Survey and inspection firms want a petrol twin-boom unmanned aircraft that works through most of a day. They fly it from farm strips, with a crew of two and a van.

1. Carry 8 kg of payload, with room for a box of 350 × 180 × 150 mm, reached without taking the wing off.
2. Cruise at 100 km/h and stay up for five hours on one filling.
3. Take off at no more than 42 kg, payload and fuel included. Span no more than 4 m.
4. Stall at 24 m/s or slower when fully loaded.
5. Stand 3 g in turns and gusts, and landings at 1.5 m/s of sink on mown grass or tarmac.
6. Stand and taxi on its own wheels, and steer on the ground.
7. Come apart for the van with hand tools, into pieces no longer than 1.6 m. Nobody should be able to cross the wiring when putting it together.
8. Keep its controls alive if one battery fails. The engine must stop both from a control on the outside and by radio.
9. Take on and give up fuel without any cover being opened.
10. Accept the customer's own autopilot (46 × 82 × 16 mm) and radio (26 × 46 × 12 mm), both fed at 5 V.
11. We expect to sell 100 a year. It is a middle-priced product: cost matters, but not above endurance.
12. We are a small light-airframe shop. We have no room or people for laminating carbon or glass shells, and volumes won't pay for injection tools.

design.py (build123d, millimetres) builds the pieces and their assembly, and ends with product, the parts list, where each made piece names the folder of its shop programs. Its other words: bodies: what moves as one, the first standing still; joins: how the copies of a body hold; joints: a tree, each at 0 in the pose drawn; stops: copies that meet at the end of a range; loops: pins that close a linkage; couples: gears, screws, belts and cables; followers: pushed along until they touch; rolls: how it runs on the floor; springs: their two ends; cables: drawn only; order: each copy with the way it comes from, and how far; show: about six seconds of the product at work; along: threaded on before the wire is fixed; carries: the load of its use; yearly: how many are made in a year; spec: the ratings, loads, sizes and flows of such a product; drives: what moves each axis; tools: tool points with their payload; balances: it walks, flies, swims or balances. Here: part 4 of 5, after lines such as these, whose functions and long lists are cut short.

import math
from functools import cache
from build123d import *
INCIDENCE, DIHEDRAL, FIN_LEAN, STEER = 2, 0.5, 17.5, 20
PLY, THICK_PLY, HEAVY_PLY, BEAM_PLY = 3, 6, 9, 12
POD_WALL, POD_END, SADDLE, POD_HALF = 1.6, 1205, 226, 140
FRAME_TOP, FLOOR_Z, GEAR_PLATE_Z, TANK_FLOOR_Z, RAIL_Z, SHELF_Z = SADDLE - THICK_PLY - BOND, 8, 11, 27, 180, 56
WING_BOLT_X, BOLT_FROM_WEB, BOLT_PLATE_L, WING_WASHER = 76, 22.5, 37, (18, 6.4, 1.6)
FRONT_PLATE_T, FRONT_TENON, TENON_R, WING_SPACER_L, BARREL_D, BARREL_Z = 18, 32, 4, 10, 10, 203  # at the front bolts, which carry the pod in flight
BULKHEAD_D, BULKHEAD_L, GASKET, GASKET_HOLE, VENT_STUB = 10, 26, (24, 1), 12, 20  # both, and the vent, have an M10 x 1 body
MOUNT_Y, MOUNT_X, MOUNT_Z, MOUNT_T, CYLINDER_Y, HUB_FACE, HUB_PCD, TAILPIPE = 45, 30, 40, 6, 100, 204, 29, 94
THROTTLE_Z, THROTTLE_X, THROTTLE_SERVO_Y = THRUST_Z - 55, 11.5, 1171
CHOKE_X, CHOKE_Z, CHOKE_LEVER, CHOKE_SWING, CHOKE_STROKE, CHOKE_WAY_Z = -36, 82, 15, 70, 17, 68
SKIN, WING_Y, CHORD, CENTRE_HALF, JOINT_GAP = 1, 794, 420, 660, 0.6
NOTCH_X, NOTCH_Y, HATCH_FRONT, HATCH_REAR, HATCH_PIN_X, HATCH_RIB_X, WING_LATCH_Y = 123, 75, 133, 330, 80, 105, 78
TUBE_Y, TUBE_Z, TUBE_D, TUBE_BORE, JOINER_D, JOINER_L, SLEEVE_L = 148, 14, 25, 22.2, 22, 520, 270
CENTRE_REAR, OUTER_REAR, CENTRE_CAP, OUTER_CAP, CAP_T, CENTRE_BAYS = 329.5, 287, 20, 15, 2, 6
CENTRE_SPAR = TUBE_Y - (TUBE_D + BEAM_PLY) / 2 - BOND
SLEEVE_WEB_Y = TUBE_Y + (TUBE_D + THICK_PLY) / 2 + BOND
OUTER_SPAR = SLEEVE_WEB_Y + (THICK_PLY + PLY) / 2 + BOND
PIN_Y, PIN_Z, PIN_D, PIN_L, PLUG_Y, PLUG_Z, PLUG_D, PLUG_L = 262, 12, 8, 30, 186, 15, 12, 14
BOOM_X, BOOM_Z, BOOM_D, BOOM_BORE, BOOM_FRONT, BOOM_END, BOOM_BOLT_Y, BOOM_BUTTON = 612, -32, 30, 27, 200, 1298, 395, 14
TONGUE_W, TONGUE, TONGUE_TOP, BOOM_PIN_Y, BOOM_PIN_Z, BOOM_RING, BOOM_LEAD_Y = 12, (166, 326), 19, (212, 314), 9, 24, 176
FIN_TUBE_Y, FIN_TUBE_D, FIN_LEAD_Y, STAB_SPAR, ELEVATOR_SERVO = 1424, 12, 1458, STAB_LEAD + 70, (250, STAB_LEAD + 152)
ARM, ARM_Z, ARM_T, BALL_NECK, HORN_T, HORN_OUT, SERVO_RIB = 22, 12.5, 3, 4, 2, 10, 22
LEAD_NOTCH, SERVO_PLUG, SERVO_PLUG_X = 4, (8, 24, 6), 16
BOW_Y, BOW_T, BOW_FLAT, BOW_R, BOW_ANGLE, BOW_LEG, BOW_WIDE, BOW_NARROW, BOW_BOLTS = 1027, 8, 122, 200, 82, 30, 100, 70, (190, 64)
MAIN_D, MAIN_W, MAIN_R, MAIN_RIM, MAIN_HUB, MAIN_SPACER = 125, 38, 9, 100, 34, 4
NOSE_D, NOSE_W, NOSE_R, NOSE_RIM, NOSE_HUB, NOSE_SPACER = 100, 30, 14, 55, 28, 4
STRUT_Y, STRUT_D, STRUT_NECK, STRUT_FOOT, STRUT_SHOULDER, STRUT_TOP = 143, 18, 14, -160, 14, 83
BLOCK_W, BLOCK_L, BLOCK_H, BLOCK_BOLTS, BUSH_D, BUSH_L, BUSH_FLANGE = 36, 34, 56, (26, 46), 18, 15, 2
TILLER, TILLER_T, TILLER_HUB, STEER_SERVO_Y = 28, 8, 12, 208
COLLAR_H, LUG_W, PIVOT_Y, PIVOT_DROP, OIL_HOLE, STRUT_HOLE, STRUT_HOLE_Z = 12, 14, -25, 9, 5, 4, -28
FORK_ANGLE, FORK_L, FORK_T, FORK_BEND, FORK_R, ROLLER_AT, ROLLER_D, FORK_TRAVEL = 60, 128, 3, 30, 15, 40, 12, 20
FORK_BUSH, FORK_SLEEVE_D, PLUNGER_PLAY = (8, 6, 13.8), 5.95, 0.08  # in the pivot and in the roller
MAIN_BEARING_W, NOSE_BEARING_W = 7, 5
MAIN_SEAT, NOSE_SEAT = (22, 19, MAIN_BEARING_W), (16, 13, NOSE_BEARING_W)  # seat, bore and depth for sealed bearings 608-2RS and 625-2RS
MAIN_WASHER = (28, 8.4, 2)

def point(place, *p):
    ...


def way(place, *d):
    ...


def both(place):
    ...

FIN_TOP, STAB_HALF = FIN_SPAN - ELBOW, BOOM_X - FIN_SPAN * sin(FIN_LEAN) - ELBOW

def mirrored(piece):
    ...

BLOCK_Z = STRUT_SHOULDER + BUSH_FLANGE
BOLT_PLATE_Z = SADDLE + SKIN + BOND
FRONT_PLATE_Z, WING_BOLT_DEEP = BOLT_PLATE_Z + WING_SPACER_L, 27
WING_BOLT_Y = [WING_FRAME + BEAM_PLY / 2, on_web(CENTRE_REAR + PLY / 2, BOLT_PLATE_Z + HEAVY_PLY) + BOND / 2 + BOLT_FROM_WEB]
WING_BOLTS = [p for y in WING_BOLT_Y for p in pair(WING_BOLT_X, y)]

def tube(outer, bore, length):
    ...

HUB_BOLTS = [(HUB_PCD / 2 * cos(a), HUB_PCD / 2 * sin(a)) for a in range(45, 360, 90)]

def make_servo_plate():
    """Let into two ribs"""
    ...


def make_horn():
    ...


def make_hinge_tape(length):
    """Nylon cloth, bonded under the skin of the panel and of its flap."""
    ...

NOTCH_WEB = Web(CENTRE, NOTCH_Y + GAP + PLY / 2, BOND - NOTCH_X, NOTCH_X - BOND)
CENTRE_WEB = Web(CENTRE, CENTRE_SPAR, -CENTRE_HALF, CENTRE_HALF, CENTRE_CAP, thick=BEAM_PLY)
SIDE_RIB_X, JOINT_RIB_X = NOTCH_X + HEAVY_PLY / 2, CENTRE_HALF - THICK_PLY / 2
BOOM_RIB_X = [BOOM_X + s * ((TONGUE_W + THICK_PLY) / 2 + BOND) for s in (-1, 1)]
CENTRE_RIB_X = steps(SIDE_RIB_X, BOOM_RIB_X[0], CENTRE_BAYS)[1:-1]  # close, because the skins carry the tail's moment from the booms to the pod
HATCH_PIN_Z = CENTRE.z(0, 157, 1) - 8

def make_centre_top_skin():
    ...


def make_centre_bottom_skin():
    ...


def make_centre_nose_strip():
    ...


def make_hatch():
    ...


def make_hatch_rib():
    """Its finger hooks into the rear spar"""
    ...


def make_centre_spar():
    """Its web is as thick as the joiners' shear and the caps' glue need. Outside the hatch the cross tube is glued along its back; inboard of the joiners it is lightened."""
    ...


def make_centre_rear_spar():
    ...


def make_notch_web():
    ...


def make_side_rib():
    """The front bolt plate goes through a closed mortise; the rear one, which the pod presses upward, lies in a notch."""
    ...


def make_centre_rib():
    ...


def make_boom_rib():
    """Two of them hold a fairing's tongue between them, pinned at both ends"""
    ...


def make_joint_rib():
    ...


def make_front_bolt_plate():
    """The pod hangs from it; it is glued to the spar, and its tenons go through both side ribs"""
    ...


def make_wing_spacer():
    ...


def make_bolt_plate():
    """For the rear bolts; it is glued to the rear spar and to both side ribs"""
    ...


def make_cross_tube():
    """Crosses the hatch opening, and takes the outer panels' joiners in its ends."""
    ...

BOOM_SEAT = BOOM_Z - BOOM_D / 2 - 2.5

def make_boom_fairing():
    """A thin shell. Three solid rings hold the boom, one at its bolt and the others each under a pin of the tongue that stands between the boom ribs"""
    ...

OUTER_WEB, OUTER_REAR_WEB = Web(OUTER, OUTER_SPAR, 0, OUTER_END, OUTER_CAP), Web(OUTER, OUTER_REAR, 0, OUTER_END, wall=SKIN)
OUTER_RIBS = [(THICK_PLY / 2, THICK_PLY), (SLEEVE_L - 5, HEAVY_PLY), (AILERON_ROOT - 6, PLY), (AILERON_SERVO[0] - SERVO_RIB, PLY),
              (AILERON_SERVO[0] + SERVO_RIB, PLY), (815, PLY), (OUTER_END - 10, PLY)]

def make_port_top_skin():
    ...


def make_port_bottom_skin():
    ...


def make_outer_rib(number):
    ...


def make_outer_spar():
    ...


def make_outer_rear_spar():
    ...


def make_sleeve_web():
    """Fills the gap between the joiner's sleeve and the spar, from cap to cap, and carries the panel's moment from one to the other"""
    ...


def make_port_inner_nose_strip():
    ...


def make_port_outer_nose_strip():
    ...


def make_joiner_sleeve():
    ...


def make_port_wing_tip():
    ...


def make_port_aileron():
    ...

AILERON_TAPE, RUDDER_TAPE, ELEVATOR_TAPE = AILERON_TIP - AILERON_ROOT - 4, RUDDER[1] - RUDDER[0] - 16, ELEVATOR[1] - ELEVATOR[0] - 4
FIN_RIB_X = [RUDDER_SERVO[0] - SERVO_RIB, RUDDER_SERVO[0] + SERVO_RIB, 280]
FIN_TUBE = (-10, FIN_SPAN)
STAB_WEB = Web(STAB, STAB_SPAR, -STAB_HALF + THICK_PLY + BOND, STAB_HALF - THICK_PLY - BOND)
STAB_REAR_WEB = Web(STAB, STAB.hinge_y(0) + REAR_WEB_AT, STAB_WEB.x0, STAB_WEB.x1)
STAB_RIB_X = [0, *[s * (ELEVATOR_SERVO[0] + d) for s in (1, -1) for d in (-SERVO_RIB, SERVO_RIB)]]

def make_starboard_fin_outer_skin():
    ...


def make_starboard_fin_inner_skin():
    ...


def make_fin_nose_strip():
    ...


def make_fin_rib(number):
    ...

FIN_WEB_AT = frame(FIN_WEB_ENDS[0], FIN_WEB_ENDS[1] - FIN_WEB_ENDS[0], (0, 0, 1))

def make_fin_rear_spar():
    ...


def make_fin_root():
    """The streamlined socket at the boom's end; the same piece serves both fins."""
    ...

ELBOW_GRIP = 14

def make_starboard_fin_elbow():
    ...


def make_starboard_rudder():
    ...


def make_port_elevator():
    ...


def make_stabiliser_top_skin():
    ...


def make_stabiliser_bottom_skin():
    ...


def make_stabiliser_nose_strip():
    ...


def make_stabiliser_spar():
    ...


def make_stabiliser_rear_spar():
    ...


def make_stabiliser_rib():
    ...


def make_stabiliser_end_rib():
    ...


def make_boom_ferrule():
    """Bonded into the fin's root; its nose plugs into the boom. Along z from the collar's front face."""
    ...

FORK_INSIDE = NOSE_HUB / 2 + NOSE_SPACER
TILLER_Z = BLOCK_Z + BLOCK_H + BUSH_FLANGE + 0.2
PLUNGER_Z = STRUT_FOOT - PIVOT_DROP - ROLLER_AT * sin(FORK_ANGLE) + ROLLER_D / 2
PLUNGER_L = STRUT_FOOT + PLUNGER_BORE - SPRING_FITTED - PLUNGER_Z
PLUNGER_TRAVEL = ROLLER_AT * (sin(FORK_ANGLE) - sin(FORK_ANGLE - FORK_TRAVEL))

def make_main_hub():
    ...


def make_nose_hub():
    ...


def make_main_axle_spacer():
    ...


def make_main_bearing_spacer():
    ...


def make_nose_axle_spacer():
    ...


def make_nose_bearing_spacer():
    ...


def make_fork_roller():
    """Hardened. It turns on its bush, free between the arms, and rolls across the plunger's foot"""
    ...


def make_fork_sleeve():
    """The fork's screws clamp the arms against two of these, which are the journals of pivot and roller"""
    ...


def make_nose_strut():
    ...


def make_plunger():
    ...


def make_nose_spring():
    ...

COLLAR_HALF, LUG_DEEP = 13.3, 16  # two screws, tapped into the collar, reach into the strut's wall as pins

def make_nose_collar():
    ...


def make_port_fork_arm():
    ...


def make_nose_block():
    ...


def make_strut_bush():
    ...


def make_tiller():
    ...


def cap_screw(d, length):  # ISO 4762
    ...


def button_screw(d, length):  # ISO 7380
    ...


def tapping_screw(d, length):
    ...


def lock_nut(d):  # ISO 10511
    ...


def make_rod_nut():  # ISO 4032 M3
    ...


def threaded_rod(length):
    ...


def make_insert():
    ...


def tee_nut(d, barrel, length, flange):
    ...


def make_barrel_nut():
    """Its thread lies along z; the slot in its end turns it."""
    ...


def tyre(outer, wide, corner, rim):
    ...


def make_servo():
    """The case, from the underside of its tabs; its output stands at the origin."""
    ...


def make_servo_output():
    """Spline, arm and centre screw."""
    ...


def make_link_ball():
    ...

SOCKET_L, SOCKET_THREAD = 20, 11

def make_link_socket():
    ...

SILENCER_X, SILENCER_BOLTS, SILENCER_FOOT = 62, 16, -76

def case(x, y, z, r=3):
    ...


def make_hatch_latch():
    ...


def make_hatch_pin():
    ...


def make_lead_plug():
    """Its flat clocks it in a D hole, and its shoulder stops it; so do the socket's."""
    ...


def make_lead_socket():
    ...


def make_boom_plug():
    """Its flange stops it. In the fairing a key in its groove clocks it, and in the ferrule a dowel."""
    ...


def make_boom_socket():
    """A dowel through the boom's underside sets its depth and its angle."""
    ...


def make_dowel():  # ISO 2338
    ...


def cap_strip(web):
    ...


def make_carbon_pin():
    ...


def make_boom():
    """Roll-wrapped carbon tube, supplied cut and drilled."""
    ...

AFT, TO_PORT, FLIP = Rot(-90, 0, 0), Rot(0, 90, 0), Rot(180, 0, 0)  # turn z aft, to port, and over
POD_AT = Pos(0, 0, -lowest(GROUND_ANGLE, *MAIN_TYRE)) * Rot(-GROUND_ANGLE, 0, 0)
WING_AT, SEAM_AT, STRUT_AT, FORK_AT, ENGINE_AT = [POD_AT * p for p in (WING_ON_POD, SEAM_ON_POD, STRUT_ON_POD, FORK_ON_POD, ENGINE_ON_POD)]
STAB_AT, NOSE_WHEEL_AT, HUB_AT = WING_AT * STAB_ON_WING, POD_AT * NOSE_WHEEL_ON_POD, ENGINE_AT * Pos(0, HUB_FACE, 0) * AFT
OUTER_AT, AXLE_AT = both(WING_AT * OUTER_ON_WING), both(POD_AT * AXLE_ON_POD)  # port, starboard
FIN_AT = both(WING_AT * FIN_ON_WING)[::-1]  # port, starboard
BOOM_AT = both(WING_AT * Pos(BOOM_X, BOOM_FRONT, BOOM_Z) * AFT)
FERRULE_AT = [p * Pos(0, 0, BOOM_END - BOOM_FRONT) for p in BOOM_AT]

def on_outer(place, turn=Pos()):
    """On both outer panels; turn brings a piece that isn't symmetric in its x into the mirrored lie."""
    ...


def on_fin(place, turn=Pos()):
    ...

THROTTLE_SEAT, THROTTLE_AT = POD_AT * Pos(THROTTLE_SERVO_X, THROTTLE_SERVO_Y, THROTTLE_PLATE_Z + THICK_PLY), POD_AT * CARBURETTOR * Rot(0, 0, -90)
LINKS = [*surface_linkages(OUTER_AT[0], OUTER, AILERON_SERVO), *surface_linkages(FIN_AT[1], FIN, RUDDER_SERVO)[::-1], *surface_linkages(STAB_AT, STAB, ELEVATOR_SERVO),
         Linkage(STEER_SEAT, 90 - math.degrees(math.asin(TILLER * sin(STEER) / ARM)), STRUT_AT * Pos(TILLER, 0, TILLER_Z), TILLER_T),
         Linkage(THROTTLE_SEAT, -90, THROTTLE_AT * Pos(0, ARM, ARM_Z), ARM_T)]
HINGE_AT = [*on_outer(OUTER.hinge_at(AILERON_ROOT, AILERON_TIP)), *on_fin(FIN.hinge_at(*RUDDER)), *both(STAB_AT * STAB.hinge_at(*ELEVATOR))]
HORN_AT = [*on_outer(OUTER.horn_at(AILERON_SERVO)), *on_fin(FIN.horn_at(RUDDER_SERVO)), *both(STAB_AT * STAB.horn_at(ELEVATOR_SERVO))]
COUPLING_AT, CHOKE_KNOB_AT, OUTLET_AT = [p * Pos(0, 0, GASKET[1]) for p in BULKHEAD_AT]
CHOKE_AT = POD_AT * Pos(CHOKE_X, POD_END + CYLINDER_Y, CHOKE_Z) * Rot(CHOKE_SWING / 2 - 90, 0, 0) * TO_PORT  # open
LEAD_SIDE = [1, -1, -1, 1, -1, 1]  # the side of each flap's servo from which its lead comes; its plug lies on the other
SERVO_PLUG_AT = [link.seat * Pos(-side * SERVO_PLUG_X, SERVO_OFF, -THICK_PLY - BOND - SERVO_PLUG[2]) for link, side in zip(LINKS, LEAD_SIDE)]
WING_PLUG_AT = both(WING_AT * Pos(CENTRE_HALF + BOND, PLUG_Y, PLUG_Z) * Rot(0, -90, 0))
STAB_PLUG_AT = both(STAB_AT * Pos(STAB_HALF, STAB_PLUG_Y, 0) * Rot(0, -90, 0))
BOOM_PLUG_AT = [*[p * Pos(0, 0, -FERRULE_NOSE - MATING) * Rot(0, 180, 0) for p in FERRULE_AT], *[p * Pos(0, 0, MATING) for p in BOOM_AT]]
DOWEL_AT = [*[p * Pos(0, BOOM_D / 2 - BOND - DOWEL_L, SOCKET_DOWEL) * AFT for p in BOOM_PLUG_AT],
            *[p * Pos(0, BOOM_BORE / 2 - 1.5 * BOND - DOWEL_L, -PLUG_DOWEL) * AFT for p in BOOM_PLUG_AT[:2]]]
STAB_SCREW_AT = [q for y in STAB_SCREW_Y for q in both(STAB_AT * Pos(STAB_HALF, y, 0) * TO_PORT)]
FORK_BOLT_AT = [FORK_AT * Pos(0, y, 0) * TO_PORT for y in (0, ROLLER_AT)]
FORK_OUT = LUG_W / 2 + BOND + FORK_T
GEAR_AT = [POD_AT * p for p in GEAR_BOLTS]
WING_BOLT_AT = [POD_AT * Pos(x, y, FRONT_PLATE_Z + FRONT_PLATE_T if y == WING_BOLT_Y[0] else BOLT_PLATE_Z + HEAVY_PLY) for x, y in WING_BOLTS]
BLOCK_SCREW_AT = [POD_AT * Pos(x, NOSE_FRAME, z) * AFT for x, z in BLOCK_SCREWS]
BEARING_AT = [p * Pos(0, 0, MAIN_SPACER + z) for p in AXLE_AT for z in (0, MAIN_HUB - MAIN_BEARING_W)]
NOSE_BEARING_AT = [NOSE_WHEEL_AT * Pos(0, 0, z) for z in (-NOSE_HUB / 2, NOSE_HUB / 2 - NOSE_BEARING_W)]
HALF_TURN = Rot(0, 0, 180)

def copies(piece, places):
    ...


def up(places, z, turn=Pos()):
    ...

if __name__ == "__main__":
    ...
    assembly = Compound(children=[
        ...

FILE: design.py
        *copies(tee_nut(6, 7.5, 8, 18), up(GEAR_AT, GEAR_PLATE_Z + BEAM_PLY, FLIP)),  # Bow tee nut
        *copies(make_main_hub(), up(AXLE_AT, MAIN_SPACER)),  # Main hub
        *copies(tyre(MAIN_D, MAIN_W, MAIN_R, MAIN_RIM), up(AXLE_AT, MAIN_SPACER + MAIN_HUB / 2)),  # Main tyre
        *copies(tube(MAIN_SEAT[0], 12.9, MAIN_BEARING_W), BEARING_AT),  # Main bearing outer ring
        *copies(tube(12.5, 8, MAIN_BEARING_W), BEARING_AT),  # Main bearing inner ring
        *copies(make_main_axle_spacer(), [p * Pos(0, 0, z) for p in AXLE_AT for z in (0, MAIN_SPACER + MAIN_HUB)]),  # Main axle spacer
        *copies(make_main_bearing_spacer(), up(AXLE_AT, MAIN_SPACER + MAIN_BEARING_W)),  # Main bearing spacer
        *copies(tube(*MAIN_WASHER), up(AXLE_AT, 2 * MAIN_SPACER + MAIN_HUB)),  # Main axle washer
        *copies(cap_screw(8, 65), up(AXLE_AT, 2 * MAIN_SPACER + MAIN_HUB + MAIN_WASHER[2])),  # Main axle
        *copies(lock_nut(8), up(AXLE_AT, -BOW_T, FLIP)),  # Main axle nut
        POD_AT * Pos(0, STRUT_Y, BLOCK_Z) * make_nose_block(),  # Nose block-1
        *copies(cap_screw(4, 45), up(BLOCK_SCREW_AT, HEAVY_PLY + BLOCK_L)),  # Block screw
        *copies(tee_nut(4, 5.5, 5, 13), BLOCK_SCREW_AT),  # Block tee nut
        *copies(make_strut_bush(), [STRUT_AT * Pos(0, 0, BLOCK_Z), STRUT_AT * Pos(0, 0, BLOCK_Z + BLOCK_H) * FLIP]),  # Strut bush
        STRUT_AT * make_nose_strut(),  # Nose strut-1
        STRUT_AT * Pos(0, 0, TILLER_Z) * make_tiller(),  # Tiller-1
        STRUT_AT * Pos(0, TILLER_HUB, TILLER_Z + TILLER_T / 2) * AFT * cap_screw(4, 16),  # Tiller screw-1
        STRUT_AT * Pos(0, 0, STRUT_FOOT) * make_nose_collar(),  # Nose collar-1
        *copies(button_screw(3, 6), [STRUT_AT * Pos(s * COLLAR_HALF, 0, STRUT_FOOT + COLLAR_H / 2) * Rot(0, 90 * s, 0) for s in (1, -1)]),  # Collar screw
        STRUT_AT * Pos(0, 0, PLUNGER_Z) * make_plunger(),  # Plunger-1
        STRUT_AT * Pos(0, 0, PLUNGER_Z + PLUNGER_L) * make_nose_spring(),  # Nose spring-1
        FORK_AT * Pos(FORK_OUT - FORK_T, 0, 0) * make_port_fork_arm(),  # Port fork arm-1
        FORK_AT * Pos(FORK_T - FORK_OUT, 0, 0) * mirrored(make_port_fork_arm()),  # Starboard fork arm-1
        FORK_BOLT_AT[1] * Pos(0, 0, -FORK_BUSH[2] / 2) * make_fork_roller(),  # Fork roller-1
        *copies(tube(*FORK_BUSH), up(FORK_BOLT_AT, -FORK_BUSH[2] / 2)),  # Fork bush
        *copies(make_fork_sleeve(), up(FORK_BOLT_AT, FORK_T - FORK_OUT)),  # Fork sleeve
        *copies(cap_screw(4, 30), up(FORK_BOLT_AT, FORK_OUT)),  # Fork screw
        *copies(lock_nut(4), up(FORK_BOLT_AT, -FORK_OUT, FLIP)),  # Fork nut
        NOSE_WHEEL_AT * Pos(0, 0, -NOSE_HUB / 2) * make_nose_hub(),  # Nose hub-1
        NOSE_WHEEL_AT * tyre(NOSE_D, NOSE_W, NOSE_R, NOSE_RIM),  # Nose tyre-1
        *copies(tube(NOSE_SEAT[0], 8.9, NOSE_BEARING_W), NOSE_BEARING_AT),  # Nose bearing outer ring
        *copies(tube(8.5, 5, NOSE_BEARING_W), NOSE_BEARING_AT),  # Nose bearing inner ring
        *copies(make_nose_axle_spacer(), [NOSE_WHEEL_AT * Pos(0, 0, z) for z in (-FORK_INSIDE, NOSE_HUB / 2)]),  # Nose axle spacer
        NOSE_WHEEL_AT * Pos(0, 0, NOSE_BEARING_W - NOSE_HUB / 2) * make_nose_bearing_spacer(),  # Nose bearing spacer-1
        NOSE_WHEEL_AT * Pos(0, 0, FORK_INSIDE + FORK_T) * cap_screw(5, 50),  # Nose axle-1
        NOSE_WHEEL_AT * Pos(0, 0, -FORK_INSIDE - FORK_T) * FLIP * lock_nut(5),  # Nose axle nut-1
        WING_AT * make_centre_top_skin(),  # Centre top skin-1
        WING_AT * make_centre_bottom_skin(),  # Centre bottom skin-1
        *copies(make_centre_nose_strip(), both(WING_AT * Pos((NOTCH_X + CENTRE_HALF) / 2, 0, 0))),  # Centre nose strip
        WING_AT * Pos(0, CENTRE_SPAR, 0) * make_centre_spar(),  # Centre spar-1
        *copies(cap_strip(CENTRE_WEB), [WING_AT * CENTRE_WEB.cap_at(side) for side in (1, -1)]),  # Centre spar cap
        WING_AT * Pos(0, CENTRE_REAR, 0) * make_centre_rear_spar(),  # Centre rear spar-1
        WING_AT * Pos(0, NOTCH_WEB.y, 0) * make_notch_web(),  # Notch web-1
        *copies(make_side_rib(), both(WING_AT * Pos(SIDE_RIB_X, 0, 0))),  # Side rib
        *copies(make_centre_rib(), [p for x in CENTRE_RIB_X for p in both(WING_AT * Pos(x, 0, 0))]),  # Centre rib
        *copies(make_boom_rib(), [p for x in BOOM_RIB_X for p in both(WING_AT * Pos(x, 0, 0))]),  # Boom rib
        *copies(make_joint_rib(), both(WING_AT * Pos(JOINT_RIB_X, 0, 0))),  # Joint rib
        POD_AT * Pos(0, WING_BOLT_Y[0], FRONT_PLATE_Z) * make_front_bolt_plate(),  # Front bolt plate-1
        *copies(make_wing_spacer(), up(WING_BOLT_AT[:2], -FRONT_PLATE_T - WING_SPACER_L)),  # Wing spacer
        POD_AT * Pos(0, WING_BOLT_Y[1], BOLT_PLATE_Z) * make_bolt_plate(),  # Bolt plate-1
        WING_AT * Pos(-CENTRE_HALF, TUBE_Y, TUBE_Z) * TO_PORT * make_cross_tube(),  # Cross tube-1
        *copies(tube(*WING_WASHER), WING_BOLT_AT),  # Wing washer
        *copies(cap_screw(6, 60), up(WING_BOLT_AT[:2], WING_WASHER[2])),  # Front wing screw
        *copies(make_barrel_nut(), [POD_AT * Pos(x, y, BARREL_Z) for x, y in WING_BOLTS[:2]]),  # Barrel nut
        *copies(cap_screw(6, 20), up(WING_BOLT_AT[2:], WING_WASHER[2])),  # Wing screw
        *copies(tee_nut(6, 7.5, 5.5, 18), [POD_AT * Pos(x, y, SADDLE - THICK_PLY) for x, y in WING_BOLTS[2:]]),  # Wing tee nut
        WING_AT * make_hatch(),  # Hatch-1
        *copies(make_hatch_rib(), both(WING_AT * Pos(HATCH_RIB_X, 0, 0))),  # Hatch rib
        *copies(make_hatch_latch(), both(WING_AT * Pos(HATCH_PIN_X, 0, HATCH_PIN_Z))),  # Hatch latch
        *copies(make_hatch_pin(), both(WING_AT * Pos(HATCH_PIN_X, 0, HATCH_PIN_Z))),  # Hatch pin
        *copies(make_boom_fairing(), both(WING_AT * Pos(BOOM_X, 0, 0))),  # Boom fairing
        *copies(make_carbon_pin(), [p for y in BOOM_PIN_Y for p in both(WING_AT * Pos(BOOM_X + PIN_L / 2, y, BOOM_PIN_Z) * Rot(0, -90, 0))]),  # Boom pin
        *copies(make_insert(), both(WING_AT * Pos(BOOM_X, BOOM_BOLT_Y, BOOM_Z + 22))),  # Boom insert
        *copies(button_screw(4, 40), both(WING_AT * Pos(BOOM_X, BOOM_BOLT_Y, BOOM_SEAT) * FLIP)),  # Boom screw
        *copies(make_boom(), BOOM_AT),  # Boom
        *copies(make_boom_ferrule(), FERRULE_AT),  # Boom ferrule
        *copies(button_screw(4, 6), [p * Pos(s * BOOM_D / 2, 0, -BOOM_BUTTON) * Rot(0, 90 * s, 0) for p in FERRULE_AT for s in (1, -1)]),  # Ferrule screw
        *copies(make_boom_plug(), BOOM_PLUG_AT),  # Boom plug
        *copies(make_boom_socket(), BOOM_PLUG_AT),  # Boom socket
        *copies(make_dowel(), DOWEL_AT),  # Connector dowel
        *copies(make_lead_plug(), [*WING_PLUG_AT, *STAB_PLUG_AT]),  # Lead plug
        *copies(make_lead_socket(), [*WING_PLUG_AT, *STAB_PLUG_AT]),  # Lead socket
        *copies(case(*SERVO_PLUG, 1), SERVO_PLUG_AT),  # Servo plug
        OUTER_AT[0] * make_port_top_skin(),  # Port top skin-1
        OUTER_AT[0] * make_port_bottom_skin(),  # Port bottom skin-1
        OUTER_AT[1] * mirrored(make_port_top_skin()),  # Starboard top skin-1
        OUTER_AT[1] * mirrored(make_port_bottom_skin()),  # Starboard bottom skin-1
        OUTER_AT[0] * make_port_inner_nose_strip(),  # Port inner nose strip-1
        OUTER_AT[0] * make_port_outer_nose_strip(),  # Port outer nose strip-1
        OUTER_AT[1] * mirrored(make_port_inner_nose_strip()),  # Starboard inner nose strip-1
        OUTER_AT[1] * mirrored(make_port_outer_nose_strip()),  # Starboard outer nose strip-1
        OUTER_AT[0] * make_port_wing_tip(),  # Port wing tip-1
        OUTER_AT[1] * mirrored(make_port_wing_tip()),  # Starboard wing tip-1
        OUTER_AT[0] * make_port_aileron(),  # Port aileron-1
        OUTER_AT[1] * mirrored(make_port_aileron()),  # Starboard aileron-1
        *copies(make_outer_spar(), on_outer(Pos(0, OUTER_SPAR, 0), HALF_TURN)),  # Outer spar
        *copies(make_outer_rear_spar(), on_outer(Pos(0, OUTER_REAR, 0), HALF_TURN)),  # Outer rear spar
        *copies(cap_strip(OUTER_WEB), [p for side in (1, -1) for p in on_outer(OUTER_WEB.cap_at(side))]),  # Outer spar cap
        *copies(make_outer_rib(1), on_outer(Pos(OUTER_RIBS[0][0], 0, 0))),  # Root rib
        *copies(make_outer_rib(2), on_outer(Pos(OUTER_RIBS[1][0], 0, 0))),  # Sleeve rib
        *copies(make_outer_rib(3), on_outer(Pos(OUTER_RIBS[2][0], 0, 0))),  # Aileron rib
        *copies(make_outer_rib(4), on_outer(Pos(OUTER_RIBS[3][0], 0, 0))),  # Inner servo rib
        *copies(make_outer_rib(5), on_outer(Pos(OUTER_RIBS[4][0], 0, 0))),  # Outer servo rib
        *copies(make_outer_rib(6), on_outer(Pos(OUTER_RIBS[5][0], 0, 0))),  # Outboard rib
        *copies(make_outer_rib(7), on_outer(Pos(OUTER_RIBS[6][0], 0, 0))),  # Tip rib
        *copies(make_sleeve_web(), on_outer(Pos(0, SLEEVE_WEB_Y, 0), HALF_TURN)),  # Sleeve web
        *copies(make_joiner_sleeve(), both(WING_AT * Pos(CENTRE_HALF + JOINT_GAP, TUBE_Y, TUBE_Z) * TO_PORT)),  # Joiner sleeve
        *copies(tube(JOINER_D, 18, JOINER_L), both(WING_AT * Pos(CENTRE_HALF - JOINER_L / 2, TUBE_Y, TUBE_Z) * TO_PORT)),  # Wing joiner
        *copies(make_carbon_pin(), both(WING_AT * Pos(CENTRE_HALF - PIN_L / 2, PIN_Y, PIN_Z) * TO_PORT)),  # Incidence pin
        FIN_AT[0] * mirrored(make_starboard_fin_outer_skin()),  # Port fin outer skin-1
        FIN_AT[0] * mirrored(make_starboard_fin_inner_skin()),  # Port fin inner skin-1
        FIN_AT[1] * make_starboard_fin_outer_skin(),  # Starboard fin outer skin-1
        FIN_AT[1] * make_starboard_fin_inner_skin(),  # Starboard fin inner skin-1
        FIN_AT[0] * mirrored(make_starboard_fin_elbow()),  # Port fin elbow-1
        FIN_AT[1] * make_starboard_fin_elbow(),  # Starboard fin elbow-1
        FIN_AT[0] * mirrored(make_starboard_rudder()),  # Port rudder-1
        FIN_AT[1] * make_starboard_rudder(),  # Starboard rudder-1
        *copies(make_fin_root(), on_fin(Pos(), Rot(0, 180, 0))),  # Fin root
        *copies(make_fin_nose_strip(), on_fin(Pos(), Rot(0, 180, 0))),  # Fin nose strip
        *copies(tube(FIN_TUBE_D, FIN_TUBE_D - 2, FIN_TUBE[1] - FIN_TUBE[0]), on_fin(Pos(FIN_TUBE[0], FIN_TUBE_Y, 0) * TO_PORT)),  # Fin tube
        *copies(make_fin_rib(1), on_fin(Pos(FIN_RIB_X[0], 0, 0))),  # Lower fin rib
        *copies(make_fin_rib(2), on_fin(Pos(FIN_RIB_X[1], 0, 0))),  # Middle fin rib
        *copies(make_fin_rib(3), on_fin(Pos(FIN_RIB_X[2], 0, 0))),  # Upper fin rib
        *copies(make_fin_rear_spar(), on_fin(FIN_WEB_AT, HALF_TURN)),  # Fin rear spar
        STAB_AT * make_stabiliser_top_skin(),  # Stabiliser top skin-1
        STAB_AT * make_stabiliser_bottom_skin(),  # Stabiliser bottom skin-1
        *copies(make_stabiliser_nose_strip(), both(STAB_AT * Pos(STAB_HALF / 2, 0, 0))),  # Stabiliser nose strip
        STAB_AT * Pos(0, STAB_WEB.y, 0) * make_stabiliser_spar(),  # Stabiliser spar-1
        STAB_AT * Pos(0, STAB_REAR_WEB.y, 0) * make_stabiliser_rear_spar(),  # Stabiliser rear spar-1
        *copies(make_stabiliser_rib(), [STAB_AT * Pos(x, 0, 0) for x in STAB_RIB_X]),  # Stabiliser rib
        *copies(make_stabiliser_end_rib(), both(STAB_AT * Pos(STAB_HALF - THICK_PLY / 2, 0, 0))),  # Stabiliser end rib
        *copies(tee_nut(4, 5.5, 5, 13), up(STAB_SCREW_AT, -THICK_PLY)),  # Stabiliser tee nut
        *copies(cap_screw(4, 25), up(STAB_SCREW_AT, ELBOW_GRIP)),  # Stabiliser screw
        STAB_AT * make_port_elevator(),  # Port elevator-1
        STAB_AT * mirrored(make_port_elevator()),  # Starboard elevator-1
        *copies(make_hinge_tape(AILERON_TAPE), HINGE_AT[0:2]),  # Aileron hinge
        *copies(make_hinge_tape(RUDDER_TAPE), HINGE_AT[2:4]),  # Rudder hinge
        *copies(make_hinge_tape(ELEVATOR_TAPE), HINGE_AT[4:6]),  # Elevator hinge
        *copies(make_horn(), HORN_AT),  # Horn
        *copies(make_servo_plate(), [link.seat for link in LINKS[:6]]),  # Servo plate
        *copies(make_servo(), [link.seat for link in LINKS]),  # Servo
        *copies(make_servo_output(), [link.arm for link in LINKS]),  # Servo output
        *copies(tapping_screw(2.9, 9.5), [p for link in LINKS for p in link.screws]),  # Servo screw
        *copies(make_link_ball(), [p for link in LINKS for p in link.balls]),  # Link ball
        *copies(make_link_socket(), [p for link in LINKS for p in link.sockets]),  # Link socket
        *copies(make_rod_nut(), [p * Pos(SOCKET_L, 0, 0) * TO_PORT for link in LINKS for p in link.sockets]),  # Rod nut
        *copies(button_screw(3, 8), [link.ball_screws[0] for link in LINKS]),  # Arm screw
        *copies(button_screw(3, 8), [link.ball_screws[1] for link in [*LINKS[:6], LINKS[7]]]),  # Horn screw
        LINKS[6].ball_screws[1] * button_screw(3, 14),  # Tiller link screw-1
        *copies(threaded_rod(LINKS[0].length), [link.rod for link in LINKS[0:2]]),  # Aileron rod
        *copies(threaded_rod(LINKS[2].length), [link.rod for link in LINKS[2:4]]),  # Rudder rod
        *copies(threaded_rod(LINKS[4].length), [link.rod for link in LINKS[4:6]]),  # Elevator rod
        LINKS[6].rod * threaded_rod(LINKS[6].length),  # Steering rod-1
        LINKS[7].rod * threaded_rod(LINKS[7].length),  # Throttle rod-1
    ])


# ================================================================ the product
GREY, BLACK = "#aab3c0 paint", "black paint"
SIDES = ["Port", "Starboard"]


def xyz(v):
    return [round(c, 4) for c in v]


def at(place, *p):
    return xyz(point(place, *(p or (0, 0, 0))))


def axis(place, *d):
    return [round(c, 6) for c in way(place, *(d or (0, 0, 1))).normalized()]


def named(piece, *numbers):
    """The copies of a piece with these numbers."""
    return [f"{piece}-{n}" for n in numbers]


def every(piece, count):
    return named(piece, *range(1, count + 1))


def made(material, finish, *names, **more):
    return {name: {"folder": name.lower().replace(" ", "_"), "material": material, "finish": finish, **more} for name in names}


def sided(*names):
    return [f"{side} {name}" for name in names for side in SIDES]


def thread(d, pitch, start, end, male=False):
    return {"male": male, "d": d, "pitch": pitch, "from": list(start), "to": list(end)}


def bought(name, finish, grams, **more):
    return {"bought": name, "finish": finish, "grams": grams, **more}


ENGINE = "petrol engine 61 cm3, two-stroke opposed twin, 5.2 kW at 8500 rpm, with carburettor"
SERVO = "digital servo 40 x 20, 7.4 V 3 A, 2.9 N m, 0.13 s/60 deg, steel gears 300:1, two ball bearings, with 22 mm arm"
BALL_LINK, HATCH_LATCH = "ball link M3 with threaded ball", "sliding hatch latch 3 mm with spring, 14 of travel"
CHOKE_CABLE = "choke cable with knob, 17 of stroke, held by its friction collet, body M10 x 1"
FITTING = "push-in tank nipple with union nut for 3 mm hose, with FKM grommet for an 8 mm hole"
BUNG_SET = "expanding tank bung with one nipple and union nut for 3 mm hose, with FKM sleeve for a 24 mm hole"
BULKHEAD_THREAD = [thread(BULKHEAD_D, 1, (0, 0, 0), (0, 0, -16), True)]
CARBON = {"material": "carbon fibre"}
OUTER_RIB_NAMES = ["Root rib", "Sleeve rib", "Aileron rib", "Inner servo rib", "Outer servo rib", "Outboard rib", "Tip rib"]
FIN_RIB_NAMES = ["Lower fin rib", "Middle fin rib", "Upper fin rib"]
STANDARD = {"TAPPING 2.9x13": ["Cowl screw", "Tank screw"], "TAPPING 2.2x9.5": ["Latch screw", "Tray screw"], "TAPPING 2.9x9.5": ["Servo screw", "Ignition screw"],
            "ISO4762 M3x16": ["Board screw"], "ISO10511 M3": ["Board nut"], "ISO4762 M5x70": ["Engine screw"],
            "ISO7040 M5": ["Nose axle nut", "Engine nut"], "ISO4762 M5x50": ["Nose axle"], "ISO4762 M5x55": ["Silencer screw"], "ISO7089 M5": ["Silencer washer"],
            "ISO4762 M5x40": ["Propeller screw"], "ISO7380 M6x30": ["Bow screw"], "ISO4762 M6x60": ["Front wing screw"],
            "BEARING 608": ["Main bearing outer ring", "Main bearing inner ring"], "BEARING 625": ["Nose bearing outer ring", "Nose bearing inner ring"],  # both 2RS, sealed and greased for life
            "ISO4762 M8x65": ["Main axle"], "ISO7040 M8": ["Main axle nut"], "ISO4762 M4x16": ["Tiller screw"], "ISO4762 M4x45": ["Block screw"],
            "ISO7380 M3x6": ["Collar screw"], "ISO7380 M4x6": ["Ferrule screw"], "ISO4762 M4x30": ["Fork screw"], "ISO4762 M4x25": ["Stabiliser screw"], "ISO10511 M4": ["Fork nut"],
            "ISO4762 M6x20": ["Wing screw"], "INSERT M4x6": ["Boom insert"], "ISO7380 M4x40": ["Boom screw"], "ISO7380 M3x8": ["Arm screw", "Horn screw"],
            "ISO7380 M3x14": ["Tiller link screw"], "ISO4032 M3": ["Rod nut"], "ISO4762 M4x55": ["Stay screw"], "ISO4035 M10x1": ["Bulkhead nut"], "ISO2338 2x6": ["Connector dowel"]}
RODS = [*every("Aileron rod", 2), *every("Rudder rod", 2), *every("Elevator rod", 2), "Steering rod-1", "Throttle rod-1"]

PIECES = {
    **made("plywood", GREY, "Centre top skin", "Centre bottom skin", "Stabiliser top skin", "Stabiliser bottom skin",
           *sided("top skin", "bottom skin", "fin outer skin", "fin inner skin")),
    **made("ABS", GREY, "Canopy", "Hatch", *sided("pod shell")),
    **made("ABS", "#aab3c0 plastic", "Keel strip"),
    **made("PPSU", "#aab3c0 plastic", *sided("cowl")),
    **made("PA12", GREY, "Boom fairing", "Fin root", "Centre nose strip", "Fin nose strip", "Stabiliser nose strip",
           *sided("wing tip", "aileron", "fin elbow", "rudder", "elevator", "inner nose strip", "outer nose strip")),
    **made("plywood", "plywood", "Nose frame", "Bay frame", "Nose shelf", "Nose cheek", "Payload floor", "Tray rail", "Sill", "Canopy hook", "Latch pad", "Centre rib", "Boom rib",
           "Front bolt plate", "Bolt plate", "Hatch rib", "Outer spar", "Sleeve web", "Outer rear spar", "Fin rear spar", "Stabiliser spar", "Stabiliser rear spar",
           "Stabiliser rib", "Stabiliser end rib", "Servo plate", *OUTER_RIB_NAMES, *FIN_RIB_NAMES),
    # The paint is two-pack, and seals the wood round tank and engine against petrol. Every glue face is masked, and laser-cut ones are sanded to clean wood.
    **made("plywood", GREY, "Wing saddle", "Side rib", "Joint rib", "Notch web", "Centre spar", "Centre rear spar", "Wing frame", "Rear frame", "Firewall", "Gear plate",
           "Tank floor", "Throttle plate", "Cowl block", "Service pad", "Vent pad"),
    **made("plywood", BLACK, "Tray"),
    **made("HDPE", "white plastic", "Tank", "Tank flange"),
    **made("FR4", "green", "Power board"),
    **made("fabric", "grey", "Aileron hinge", "Rudder hinge", "Elevator hinge", flexible=True),
    **made("aluminium 7075-T6", GREY, "Main bow"),
    **made("aluminium 7075-T6", "aluminium", "Nose strut", threads=[thread(4, 0.7, *[(0, s * STRUT_NECK / 2, TILLER_Z + TILLER_T / 2) for s in (1, -1)])]),
    **made("aluminium 6061-T6", "aluminium", "Engine standoff", "Propeller washer", "Bow spacer", "Wing spacer", "Nose hub", "Nose block", "Tiller", "Horn",
           "Cross tube", "Joiner sleeve", "Baffle stay"),
    **made("aluminium 6061-T6", "aluminium", "Nose collar", threads=[thread(3, 0.5, *[(s * x, 0, COLLAR_H / 2) for x in (COLLAR_HALF, STRUT_D / 2)]) for s in (1, -1)]),
    **made("aluminium 6061-T6", "black anodised aluminium", "Boom ferrule"),
    **made("aluminium 6061-T6", "black paint", "Main hub"),
    **made("aluminium 5052-H32", "aluminium", "Baffle"),
    **made("aluminium 7075-T6", "aluminium", *sided("fork arm")),
    **made("stainless steel 303", "stainless steel", "Fork sleeve", "Main axle spacer", "Main bearing spacer", "Nose axle spacer", "Nose bearing spacer"),
    **made("stainless steel 420", "stainless steel", "Plunger", "Fork roller"),
    **made("acetal (POM)", "white plastic", "Strut bush"),
    **made("spring steel", "steel", "Nose spring"),
    **{name: {"bought": size} for size, names in STANDARD.items() for name in names},
    **{name.rpartition("-")[0]: {"bought": f"ROD M3x{link.length}"} for name, link in zip(RODS, LINKS)},

    "Engine": bought(ENGINE, "aluminium", 1250, threads=[thread(5, 0.8, *[(s * SILENCER_X, CYLINDER_Y + d, z) for z in (-32, -20)])
                                                         for s in (1, -1) for d in (-SILENCER_BOLTS, SILENCER_BOLTS)]),
    "Crankshaft": bought(ENGINE, "aluminium", 300, threads=[thread(5, 0.8, (x, y, 0), (x, y, -14)) for x, y in HUB_BOLTS]),
    "Throttle shaft": bought(ENGINE, "brass", 10),
    "Choke shaft": bought(ENGINE, "brass", 6),
    "Choke guide": bought(CHOKE_CABLE, "aluminium", 18, threads=BULKHEAD_THREAD),
    "Choke knob": bought(CHOKE_CABLE, "black plastic", 4),
    **{name: bought(f"{name.lower()} for a 61 cm3 twin", "aluminium", 100) for name in sided("silencer")},
    "Ignition box": bought("twin electronic ignition 4.8 to 8.4 V, 0.8 A", "aluminium", 190),
    "Propeller": bought("pusher propeller 22 x 10", "black plastic", 170),
    "Servo": bought(SERVO, "black plastic", 62),
    "Servo output": bought(SERVO, "aluminium", 8),
    "Link ball": bought(BALL_LINK, "brass", 1, threads=[thread(3, 0.5, (0, 0, BALL_NECK), (0, 0, -2.8))]),
    "Link socket": bought(BALL_LINK, "black plastic", 1, threads=[thread(3, 0.5, (SOCKET_L, 0, 0), (SOCKET_L - SOCKET_THREAD, 0, 0))]),
    "Toggle latch": bought("toggle latch 50 x 12, stainless", "stainless steel", 9),
    "Latch keeper": bought("keeper 16 x 12, stainless", "stainless steel", 2),
    "Hatch latch": bought(HATCH_LATCH, "black plastic", 4),
    "Hatch pin": bought(HATCH_LATCH, "brass", 3),
    "Fuel fitting": bought(FITTING, "brass", 5),
    "Fitting seal": bought(FITTING, "black rubber", 1, material="rubber FKM"),
    "Tank bung": bought(BUNG_SET, "aluminium", 12),
    "Bung seal": bought(BUNG_SET, "black rubber", 3, material="rubber FKM"),
    "Fuel coupling": bought("self-closing fuel coupling, flush, body M10 x 1, with union nut for 3 mm hose", "aluminium", 8, threads=BULKHEAD_THREAD),
    "Fuel vent": bought("bulkhead fuel vent with a stub of 20, body M10 x 1, with union nut for 3 mm hose", "aluminium", 7, threads=BULKHEAD_THREAD),
    "Bulkhead gasket": bought("shouldered rubber washer 24 x 10 x 1 for a 12 mm hole, FKM", "black rubber", 1, material="rubber FKM"),
    "Baffle seal": bought("silicone edge channel for 1.2 mm sheet, 3.6 x 4.5 x 860", "red rubber", 13, material="silicone"),
    "Bow pad": bought("rubber washer 24 x 6.4 x 3, NBR 80 Shore", "black rubber", 1.6, material="rubber NBR"),
    "Fork bush": bought("polymer plain bearing bush 6 x 8 x 13.8", "dark grey plastic", 0.4, material="PA6-GF30"),
    **{name: bought("glass tape 25 x 0.3, laid in epoxy", "grey fabric", 2, material="fabric", flexible=True) for name in ("Hump tape", "Cowl keel tape", "Cowl ridge tape")},
    "Fuel pick-up": bought("weighted fuel pick-up with felt filter, 14 x 18", "brass", 14),
    "Tank pad": bought("self-adhesive foam strip 25 x 1.5 x 120", "black foam", 0.5, material="foam"),
    "Grommet": bought("push-in rubber grommet 12 for a 16 mm hole, FKM", "black rubber", 1, material="rubber FKM"),
    "Baffle grommet": bought("push-in rubber grommet 7 for a 10 mm hole, FKM", "black rubber", 0.4, material="rubber FKM"),
    "Cowl washer": bought("self-adhesive rubber washer 7 x 3.2 x 1, NBR", "black rubber", 0.1, material="rubber NBR"),
    "Board spacer": bought("nylon spacer 6 x 3.2 x 6", "white plastic", 0.2),
    "Autopilot": bought("autopilot with inertial and pressure sensors, 5 V 2 W", "black plastic", 60),
    "Receiver": bought("radio receiver and telemetry modem, 5 V 1 W", "black plastic", 25),
    "Airspeed sensor": bought("air data sensor for airspeed and height, with pitot and static nipples, 5 V", "black plastic", 10),
    "Satellite receiver": bought("satellite receiver with compass, 5 V", "black plastic", 22),
    "Ignition fuse": bought("fuse holder with a 2 A blade fuse", "black plastic", 6),
    "Switch": bought("latching push button, flush, sealed, one pole, 24 V 25 A, body M22 x 1", "stainless steel", 26, threads=[thread(22, 1, (0, 0, 0), (0, 0, -14), True)]),
    "Switch nut": bought("panel nut M22 x 1", "chrome", 4, threads=[thread(22, 1, (0, 0, 0), (0, 0, 3))]),
    "Ignition cut-off": bought("optically isolated ignition cut-off 4.8 to 8.4 V 2 A", "black plastic", 12),
    "Pitot probe": bought("flanged pitot tube 4 x 2.5 x 30", "stainless steel", 2),
    "Static port": bought("flush static port for a 4 mm hole, with a barb for 2.5 mm hose", "aluminium", 1.5),
    "Static tee": bought("hose tee for 2.5 mm hose", "white plastic", 0.5),
    "Battery": bought("lithium battery 2S 7.4 V 5.2 Ah 20 A, with protection and thermistor", "blue plastic", 260),
    "Flight battery": bought("lithium battery 2S 7.4 V 40 Ah 30 A, with protection, thermistor and charging socket", "blue plastic", 1600),
    "Battery strap": bought("hook-and-loop strap 20 x 200", "black fabric", 4, material="fabric", flexible=True),
    "Flight battery strap": bought("hook-and-loop strap 20 x 400", "black fabric", 6, material="fabric", flexible=True),
    "Main tyre": bought("tyre 125 x 38", "black rubber", 130, material="rubber"),
    "Nose tyre": bought("tyre 100 x 30", "black rubber", 80, material="rubber"),
    "Boom": bought("carbon tube 30 x 27 x 1098", "#2b2e30 plastic", 229, **CARBON),
    "Wing joiner": bought("carbon tube 22 x 18 x 520", "black plastic", 100, **CARBON),
    "Fin tube": bought("carbon tube 12 x 10 x 398", "black plastic", 21, **CARBON),
    **{name: bought("carbon rod 8 x 30", "black plastic", 2, **CARBON) for name in ("Incidence pin", "Boom pin")},
    "Centre spar cap": bought("pultruded carbon strip 20 x 2 x 1320", "black plastic", 82, **CARBON),
    "Outer spar cap": bought("pultruded carbon strip 15 x 2 x 1031", "black plastic", 48, **CARBON),
    "Stay washer": bought("penny washer 4.3 x 12 x 1", "zinc steel", 0.8),
    "Engine washer": bought("penny washer 5.3 x 25 x 1.5", "zinc steel", 5.5),
    "Wing washer": bought("large washer 6.4 x 18 x 1.6", "zinc steel", 2.8),
    "Main axle washer": bought("penny washer 8.4 x 28 x 2", "stainless steel", 9),
    "Barrel nut": bought("barrel nut M6, 10 x 12", "zinc steel", 5, threads=[thread(6, 1, (0, 0, BARREL_D / 2), (0, 0, -BARREL_D / 2))]),
    **{name: bought("tee nut M4 x 5", "zinc steel", 1.5, threads=[thread(4, 0.7, (0, 0, -1), (0, 0, 5))]) for name in ("Block tee nut", "Stay tee nut", "Stabiliser tee nut")},
    "Bow tee nut": bought("tee nut M6 x 8", "zinc steel", 3, threads=[thread(6, 1, (0, 0, -1), (0, 0, 8))]),
    "Wing tee nut": bought("tee nut M6 x 5.5", "zinc steel", 2.5, threads=[thread(6, 1, (0, 0, -1), (0, 0, 5.5))]),
    "Lead plug": bought("keyed blind-mate plug with floating contacts, for a D hole, 3 poles, 5 A", "black plastic", 3),
    "Lead socket": bought("keyed blind-mate socket for a D hole, 3 poles, 5 A", "black plastic", 3),
    "Boom plug": bought("keyed blind-mate plug with floating contacts, flanged, 6 poles, 5 A", "black plastic", 7),
    "Boom socket": bought("keyed blind-mate socket with a dowel hole, 6 poles, 5 A", "black plastic", 9),
    "Servo plug": bought("keyed, latching plug and socket, mated, 3 poles, 5 A", "black plastic", 2),
}

# ---- what moves
AXES = [name.lower() for name in sided("aileron", "rudder", "elevator")] + ["steering", "throttle"]
FLAPS = [f"{name}-1" for name in sided("aileron", "rudder", "elevator")]
TAPES = [*every("Aileron hinge", 2), *every("Rudder hinge", 2), *every("Elevator hinge", 2)]
LEVER_SCREWS = [*every("Horn screw", 6), "Tiller link screw-1", "Horn screw-7"]
THROWS = [(-15, 20)] * 2 + [(-25, 25)] * 2 + [(-20, 25)] * 2 + [(STEER - 30, STEER + 30), (-37.5, 37.5)]
FORK_ARMS = [f"{name}-1" for name in sided("fork arm")]
BODIES = {"airframe": ["Wing frame-1"], **{AXES[k]: [FLAPS[k], f"Horn-{k + 1}"] for k in range(6)},
          "steering": ["Nose strut-1", "Tiller-1", "Tiller screw-1", "Nose collar-1", *every("Collar screw", 2), "Nose spring-1", "Fork bush-1"],
          "throttle": ["Throttle shaft-1"], "choke": ["Choke shaft-1"], "choke knob": ["Choke knob-1"],
          "propeller": ["Crankshaft-1", "Propeller-1", "Propeller washer-1", *every("Propeller screw", 4)],
          "nose fork": [*FORK_ARMS, *every("Fork sleeve", 2), *every("Fork screw", 2), *every("Fork nut", 2), "Nose axle-1", "Nose axle nut-1", "Nose bearing spacer-1",
                        *every("Nose axle spacer", 2), *every("Nose bearing inner ring", 2)],
          "plunger": ["Plunger-1"], "fork roller": ["Fork roller-1", "Fork bush-2"],
          "nose wheel": ["Nose hub-1", "Nose tyre-1", *every("Nose bearing outer ring", 2)],
          **{f"{side.lower()} wheel": [f"Main hub-{n}", f"Main tyre-{n}", *named("Main bearing outer ring", 2 * n - 1, 2 * n)] for n, side in enumerate(SIDES, 1)}}


def hinge(name, on, place, direction=(0, 0, 1), **more):
    return {"name": name, "type": "hinge", "on": on, "moves": name, "at": at(place), "axis": axis(place, *direction), **more}


JOINTS = [*[hinge(AXES[k], "airframe", HINGE_AT[k], (1, 0, 0), range=list(THROWS[k]), flexes=TAPES[k]) for k in range(6)],
          hinge("steering", "airframe", STRUT_AT * Pos(0, 0, BLOCK_Z + BLOCK_H / 2), range=list(THROWS[6])),
          hinge("throttle", "airframe", THROTTLE_AT * Pos(0, 0, -THROTTLE_X), range=list(THROWS[7])),
          {"name": "choke knob", "type": "slide", "on": "airframe", "moves": "choke knob", "at": at(CHOKE_KNOB_AT), "axis": axis(CHOKE_KNOB_AT), "range": [0, CHOKE_STROKE],
           "holds_by": ["Choke knob-1", "Choke guide-1"]},
          hinge("choke", "airframe", CHOKE_AT * Pos(0, 0, -CHOKE_X), (0, 0, -1)),
          hinge("propeller", "airframe", HUB_AT * Pos(0, 0, -50)),
          hinge("nose fork", "steering", FORK_AT, (1, 0, 0), range=[0, FORK_TRAVEL]),
          {"name": "plunger", "type": "slide", "on": "steering", "moves": "plunger", "at": at(STRUT_AT, 0, 0, STRUT_FOOT), "axis": axis(STRUT_AT), "range": [0, PLUNGER_TRAVEL]},
          hinge("fork roller", "nose fork", FORK_BOLT_AT[1]), hinge("nose wheel", "nose fork", NOSE_WHEEL_AT),
          *[hinge(f"{side.lower()} wheel", "airframe", place * Pos(0, 0, MAIN_SPACER + MAIN_HUB / 2)) for side, place in zip(SIDES, AXLE_AT)]]
LOOPS = []
for n, (name, link) in enumerate(zip(AXES, LINKS), 1):
    BODIES[name] += [f"Link ball-{2 * n}", LEVER_SCREWS[n - 1]]
    BODIES[f"{name} servo"] = [f"Servo output-{n}", f"Link ball-{2 * n - 1}", f"Arm screw-{n}"]
    BODIES[f"{name} rod"] = [RODS[n - 1], *named("Link socket", 2 * n - 1, 2 * n), *named("Rod nut", 2 * n - 1, 2 * n)]
    JOINTS += [hinge(f"{name} servo", "airframe", link.arm * Pos(0, 0, 8)),
               {"name": f"{name} rod", "type": "ball", "on": f"{name} servo", "moves": f"{name} rod", "at": at(link.balls[0]), "axis": axis(link.balls[0])}]
    LOOPS.append({"type": "ball", "between": [f"{name} rod", name], "at": at(link.balls[1]), "axis": axis(link.balls[1])})

# At the joint: the servo's 2.9 N m stalled and 1.5 N m lasting, times the lever over the servo's arm, and its 460 deg/s, divided by that ratio.
LEVERS = [(link.balls[1].position - place.position - way(place, 1, 0, 0) * way(place, 1, 0, 0).dot(link.balls[1].position - place.position)).length
          for link, place in zip(LINKS, HINGE_AT)] + [TILLER, ARM]
DRIVES = [*[{"joint": name, "by": [f"Servo-{n}", f"Servo output-{n}"], "rated": round(1.5 * lever / ARM, 1), "peak": round(2.9 * lever / ARM, 1), "speed": round(460 * ARM / lever)}
            for n, (name, lever) in enumerate(zip(AXES, LEVERS), 1)],
          {"joint": "propeller", "by": ["Engine-1", "Crankshaft-1"], "rated": 5.9, "peak": 6.2, "speed": 8500 * 6}]


# ---- joins
def joined(how, first, *others):
    return [[first, second, how] for second in others]


def glued(first, *others):
    return joined("glue", first, *others)


POD_SHELLS = [f"{name}-1" for name in sided("pod shell")]
CENTRE_RIB_COPIES = [*every("Side rib", 2), *every("Centre rib", 2 * len(CENTRE_RIB_X)), *every("Boom rib", 4), *every("Joint rib", 2)]
CENTRE_SKINS = ["Centre top skin-1", "Centre bottom skin-1"]
STAB_SKINS, STAB_RIBS = ["Stabiliser top skin-1", "Stabiliser bottom skin-1"], every("Stabiliser rib", 5)
# "glue" on avionics, the ignition's fuse and cut-off and the servos' plugs is double-sided foam tape, from which they peel off
# "press" is also a tee nut's prongs, a heat-set insert, a grommet's bead and a squeezed seal; "tie" is a hook-and-loop strap
# Every screw in a metal thread that has no lock nut or jam nut is set with thread locker
JOINS = [
    *glued("Wing frame-1", "Gear plate-1", "Tank floor-1", *every("Tray rail", 2), "Wing saddle-1", "Payload floor-1"),
    *glued("Rear frame-1", "Gear plate-1", "Tank floor-1", *every("Tray rail", 2), "Wing saddle-1", "Throttle plate-1"),
    *glued("Firewall-1", "Throttle plate-1", "Wing saddle-1", *every("Cowl block", 4), "Ignition cut-off-1"),
    *glued("Bay frame-1", "Payload floor-1", "Nose shelf-1", "Sill-1", "Ignition fuse-1"), *glued("Nose frame-1", "Nose shelf-1", "Sill-1"),
    *[j for shell in POD_SHELLS for j in glued(shell, "Wing frame-1", "Bay frame-1", "Nose frame-1", "Rear frame-1", "Firewall-1", "Sill-1", "Wing saddle-1", "Payload floor-1",
                                              "Nose shelf-1", "Gear plate-1", "Keel strip-1", "Hump tape-1")],
    *glued("Keel strip-1", "Bay frame-1", "Wing frame-1", "Rear frame-1", "Firewall-1"), *glued("Wing frame-1", *every("Barrel nut", 2)),
    *[j for half in sided("cowl-1") for j in glued(half, "Cowl keel tape-1", "Cowl ridge tape-1")],
    *[j for n in range(1, 5) for j in glued(f"Cowl block-{n}", f"Cowl washer-{n}")],
    *glued(*POD_SHELLS), *glued("Port cowl-1", "Starboard cowl-1"), *glued(POD_SHELLS[0], "Latch pad-1"), *glued(POD_SHELLS[1], "Latch pad-2", "Pitot probe-1", "Service pad-1", "Vent pad-1"),
    *glued("Service pad-1", "Rear frame-1", "Firewall-1"), *glued("Hump tape-1", "Static tee-1"), *glued("Baffle-1", "Baffle seal-1"), *glued("Firewall-1", *every("Stay washer", 6)),
    *glued("Canopy-1", "Canopy hook-1", *named("Latch pad", 5, 6)), *glued("Tray-1", "Autopilot-1", "Receiver-1", "Airspeed sensor-1"), *glued("Sill-1", "Satellite receiver-1"),
    *joined("weld", "Tank-1", *every("Tank flange", 2)), *joined("press", "Tank-1", "Fitting seal-1", *every("Bung seal", 2)),
    *glued("Tank floor-1", *every("Tank pad", 2)), *joined("press", "Gear plate-1", *every("Bow tee nut", 4)),
    *joined("press", "Wing frame-1", *every("Grommet", 4)), *joined("press", "Firewall-1", *named("Grommet", 5, 6, 7), *every("Stay tee nut", 6)),
    *joined("press", "Nose frame-1", *every("Block tee nut", 4)), *joined("press", "Nose collar-1", "Fork bush-1"), *joined("press", "Fork roller-1", "Fork bush-2"),
    *joined("press", "Wing saddle-1", *every("Wing tee nut", 2)), *joined("press", "Nose block-1", *every("Strut bush", 2)), *joined("press", "Baffle-1", *every("Baffle grommet", 3)),
    *[j for n in range(1, 5) for j in joined("tie", f"Flight battery strap-{n}", f"Flight battery-{(n + 1) // 2}", "Nose shelf-1")], *joined("tie", "Battery strap-1", "Battery-1", "Payload floor-1"),
    *glued("Nose hub-1", "Nose tyre-1"), *joined("press", "Nose hub-1", *every("Nose bearing outer ring", 2)),
    *[j for part in ("Centre spar-1", "Centre rear spar-1", "Cross tube-1", *CENTRE_SKINS) for j in glued(part, *CENTRE_RIB_COPIES)],
    *glued("Centre spar-1", "Cross tube-1"), *glued(*CENTRE_SKINS), *glued("Centre rear spar-1", *CENTRE_SKINS), *[j for n in (1, 2) for j in glued(f"Centre spar cap-{n}", "Centre spar-1", CENTRE_SKINS[n - 1])],
    *glued("Front bolt plate-1", "Centre spar-1", "Notch web-1", *every("Wing spacer", 2), *named("Wing washer", 1, 2)), *glued("Notch web-1", *CENTRE_SKINS),
    *glued("Bolt plate-1", "Centre rear spar-1", *named("Wing washer", 3, 4)), *glued("Centre top skin-1", *named("Latch pad", 3, 4)),
    *[j for part in ("Notch web-1", "Front bolt plate-1", "Bolt plate-1") for j in glued(part, *every("Side rib", 2))],
    *glued("Hatch-1", *every("Hatch rib", 2), *every("Hatch latch", 2)),
    *[j for part in ("Stabiliser spar-1", "Stabiliser rear spar-1", *STAB_SKINS) for j in glued(part, *STAB_RIBS)],
    *[j for strip in every("Stabiliser nose strip", 2) for j in glued(strip, *STAB_SKINS)], *glued(*STAB_SKINS),
    *[j for part in ("Stabiliser spar-1", "Stabiliser rear spar-1") for j in glued(part, *STAB_SKINS)],
    *[j for part in ("Stabiliser spar-1", *STAB_SKINS) for j in glued(part, *every("Stabiliser end rib", 2))],
    *[j for k in range(6) for j in glued(FLAPS[k], f"Horn-{k + 1}", TAPES[k])], *glued(STAB_SKINS[0], *TAPES[4:]),
    *[j for n in range(1, 7) for j in glued(f"Servo plate-{n}", f"Servo plug-{n}")],
]
for n, side in enumerate(SIDES, 1):
    ribs, fin_ribs = [f"{name}-{n}" for name in OUTER_RIB_NAMES], [f"{name}-{n}" for name in FIN_RIB_NAMES]
    skins, fin_skins = [f"{side} top skin-1", f"{side} bottom skin-1"], [f"{side} fin outer skin-1", f"{side} fin inner skin-1"]
    JOINS += [*[j for part in (f"Outer spar-{n}", f"Outer rear spar-{n}", *skins) for j in glued(part, *ribs)], *glued(f"{side} wing tip-1", *skins),
              *glued(*skins), *glued(f"Outer rear spar-{n}", *skins), *glued(f"{side} inner nose strip-1", *skins), *glued(f"{side} outer nose strip-1", *skins),
              *glued(f"Centre nose strip-{n}", *CENTRE_SKINS), *glued(f"Fin nose strip-{n}", *fin_skins),
              *glued(f"Sleeve web-{n}", f"Joiner sleeve-{n}", f"Outer spar-{n}", *named("Outer spar cap", n, n + 2), *ribs[:2]),
              *[j for k, skin in zip((n, n + 2), skins) for j in glued(f"Outer spar cap-{k}", f"Outer spar-{n}", skin)],
              *glued(f"Joiner sleeve-{n}", *ribs[:2], f"Wing joiner-{n}"),
              *glued(ribs[0], f"Incidence pin-{n}", f"Lead plug-{n}"), *glued(f"Joint rib-{n}", f"Lead socket-{n}"), *glued(f"Servo plate-{n}", *ribs[3:5]),
              *glued(skins[0], f"Latch pad-{6 + n}", TAPES[n - 1]), *glued(f"Boom fairing-{n}", *named("Boom rib", n, n + 2), CENTRE_SKINS[1], f"Boom plug-{2 + n}"),
              *[j for pin in named("Boom pin", n, n + 2) for j in glued(pin, f"Boom fairing-{n}", *named("Boom rib", n, n + 2))],
              *joined("press", f"Boom fairing-{n}", f"Boom insert-{n}"), *glued(f"Boom-{n}", *named("Boom socket", n, n + 2)), *glued(f"Boom ferrule-{n}", f"Boom plug-{n}", f"Fin root-{n}"),
              *[j for part in (f"Fin tube-{n}", *fin_skins) for j in glued(part, *fin_ribs, f"Fin root-{n}", f"{side} fin elbow-1")],
              *glued(f"Fin rear spar-{n}", *fin_skins), *glued(f"Servo plate-{2 + n}", *fin_ribs[:2]), *glued(fin_skins[0], TAPES[1 + n]),
              *glued(f"Servo plate-{4 + n}", *named("Stabiliser rib", 2 * n, 2 * n + 1)), *glued(f"Stabiliser end rib-{n}", f"Lead socket-{2 + n}"),
              *glued(f"{side} fin elbow-1", f"Lead plug-{2 + n}"), *joined("press", f"Stabiliser end rib-{n}", *named("Stabiliser tee nut", n, n + 2)),
              *[j for k in (n, n + 2) for j in glued(f"Connector dowel-{k}", f"Boom-{n}", f"Boom socket-{k}")], *glued(f"Connector dowel-{4 + n}", f"Boom ferrule-{n}", f"Boom plug-{n}"),
              *glued(f"Nose cheek-{n}", "Nose frame-1", "Bay frame-1", "Nose shelf-1", POD_SHELLS[n - 1]), *glued(POD_SHELLS[n - 1], f"Static port-{n}"),
              *joined("rests", f"Fuel pick-up-{n}", "Tank-1"),
              *glued(f"Main hub-{n}", f"Main tyre-{n}"), *joined("press", f"Main hub-{n}", *named("Main bearing outer ring", 2 * n - 1, 2 * n))]


# ---- order of assembly
PORT, STARBOARD, BACK, FRONT, ABOVE, BELOW = (1, 0, 0), (-1, 0, 0), (0, 1, 0), (0, -1, 0), (0, 0, 1), (0, 0, -1)


def put(names, place=POD_AT, direction=ABOVE, travel=40, **more):
    return {"put": [names] if isinstance(names, str) else names, "from": axis(place, *direction), "travel": travel, **more}


def each(names, places, direction=ABOVE, travel=40):
    """One step for each copy, along its own axis."""
    return [put(name, place, direction, travel) for name, place in zip(names, places)]


def along(names, place, *moves, **more):
    return {"put": [names] if isinstance(names, str) else names, "path": [xyz(way(place, *move)) for move in moves], **more}


def group(name, first, *later):
    return {"group": name, "steps": [{"put": [first] if isinstance(first, str) else first}, *later]}


def servo_steps(n):
    link = LINKS[n - 1]
    return [put([f"Servo-{n}", f"Servo output-{n}"], link.seat), put(named("Servo screw", *range(4 * n - 3, 4 * n + 1)), link.seat, ABOVE, 12)]


def rod_steps(n, place, *moves):
    link, ends = LINKS[n - 1], (2 * n - 1, 2 * n)
    return [group(f"{AXES[n - 1]} rod", RODS[n - 1], *[put(names, p, STARBOARD, 18) for k, p in zip(ends, link.sockets)
                                                        for names in (f"Rod nut-{k}", [f"Link socket-{k}", f"Link ball-{k}"])]),
            along(f"@{AXES[n - 1]} rod", place, *moves), *each([f"Arm screw-{n}", LEVER_SCREWS[n - 1]], link.ball_screws, ABOVE, 9)]


def flap_steps(n):
    """Horn and tape go onto the flap and the tape under the panel's skin. The servo is plugged to its lead outside, and follows the plug in; then the rod."""
    name, place = AXES[n - 1], HINGE_AT[n - 1]
    aft = way(place.inverse() * WING_AT, *BACK)
    return [group(name, FLAPS[n - 1], put(f"Horn-{n}", HORN_AT[n - 1], BELOW, 15), put(TAPES[n - 1], place, BELOW, 30)), put(f"@{name}", place, (aft.X, aft.Y, 0), 90),
            along(f"Servo plug-{n}", LINKS[n - 1].seat, (0, 0, -1), (LEAD_SIDE[n - 1] * SERVO_PLUG_X, 0, 0), (0, 0, 40)), *servo_steps(n), *rod_steps(n, LINKS[n - 1].arm, (0, 30, 0))]
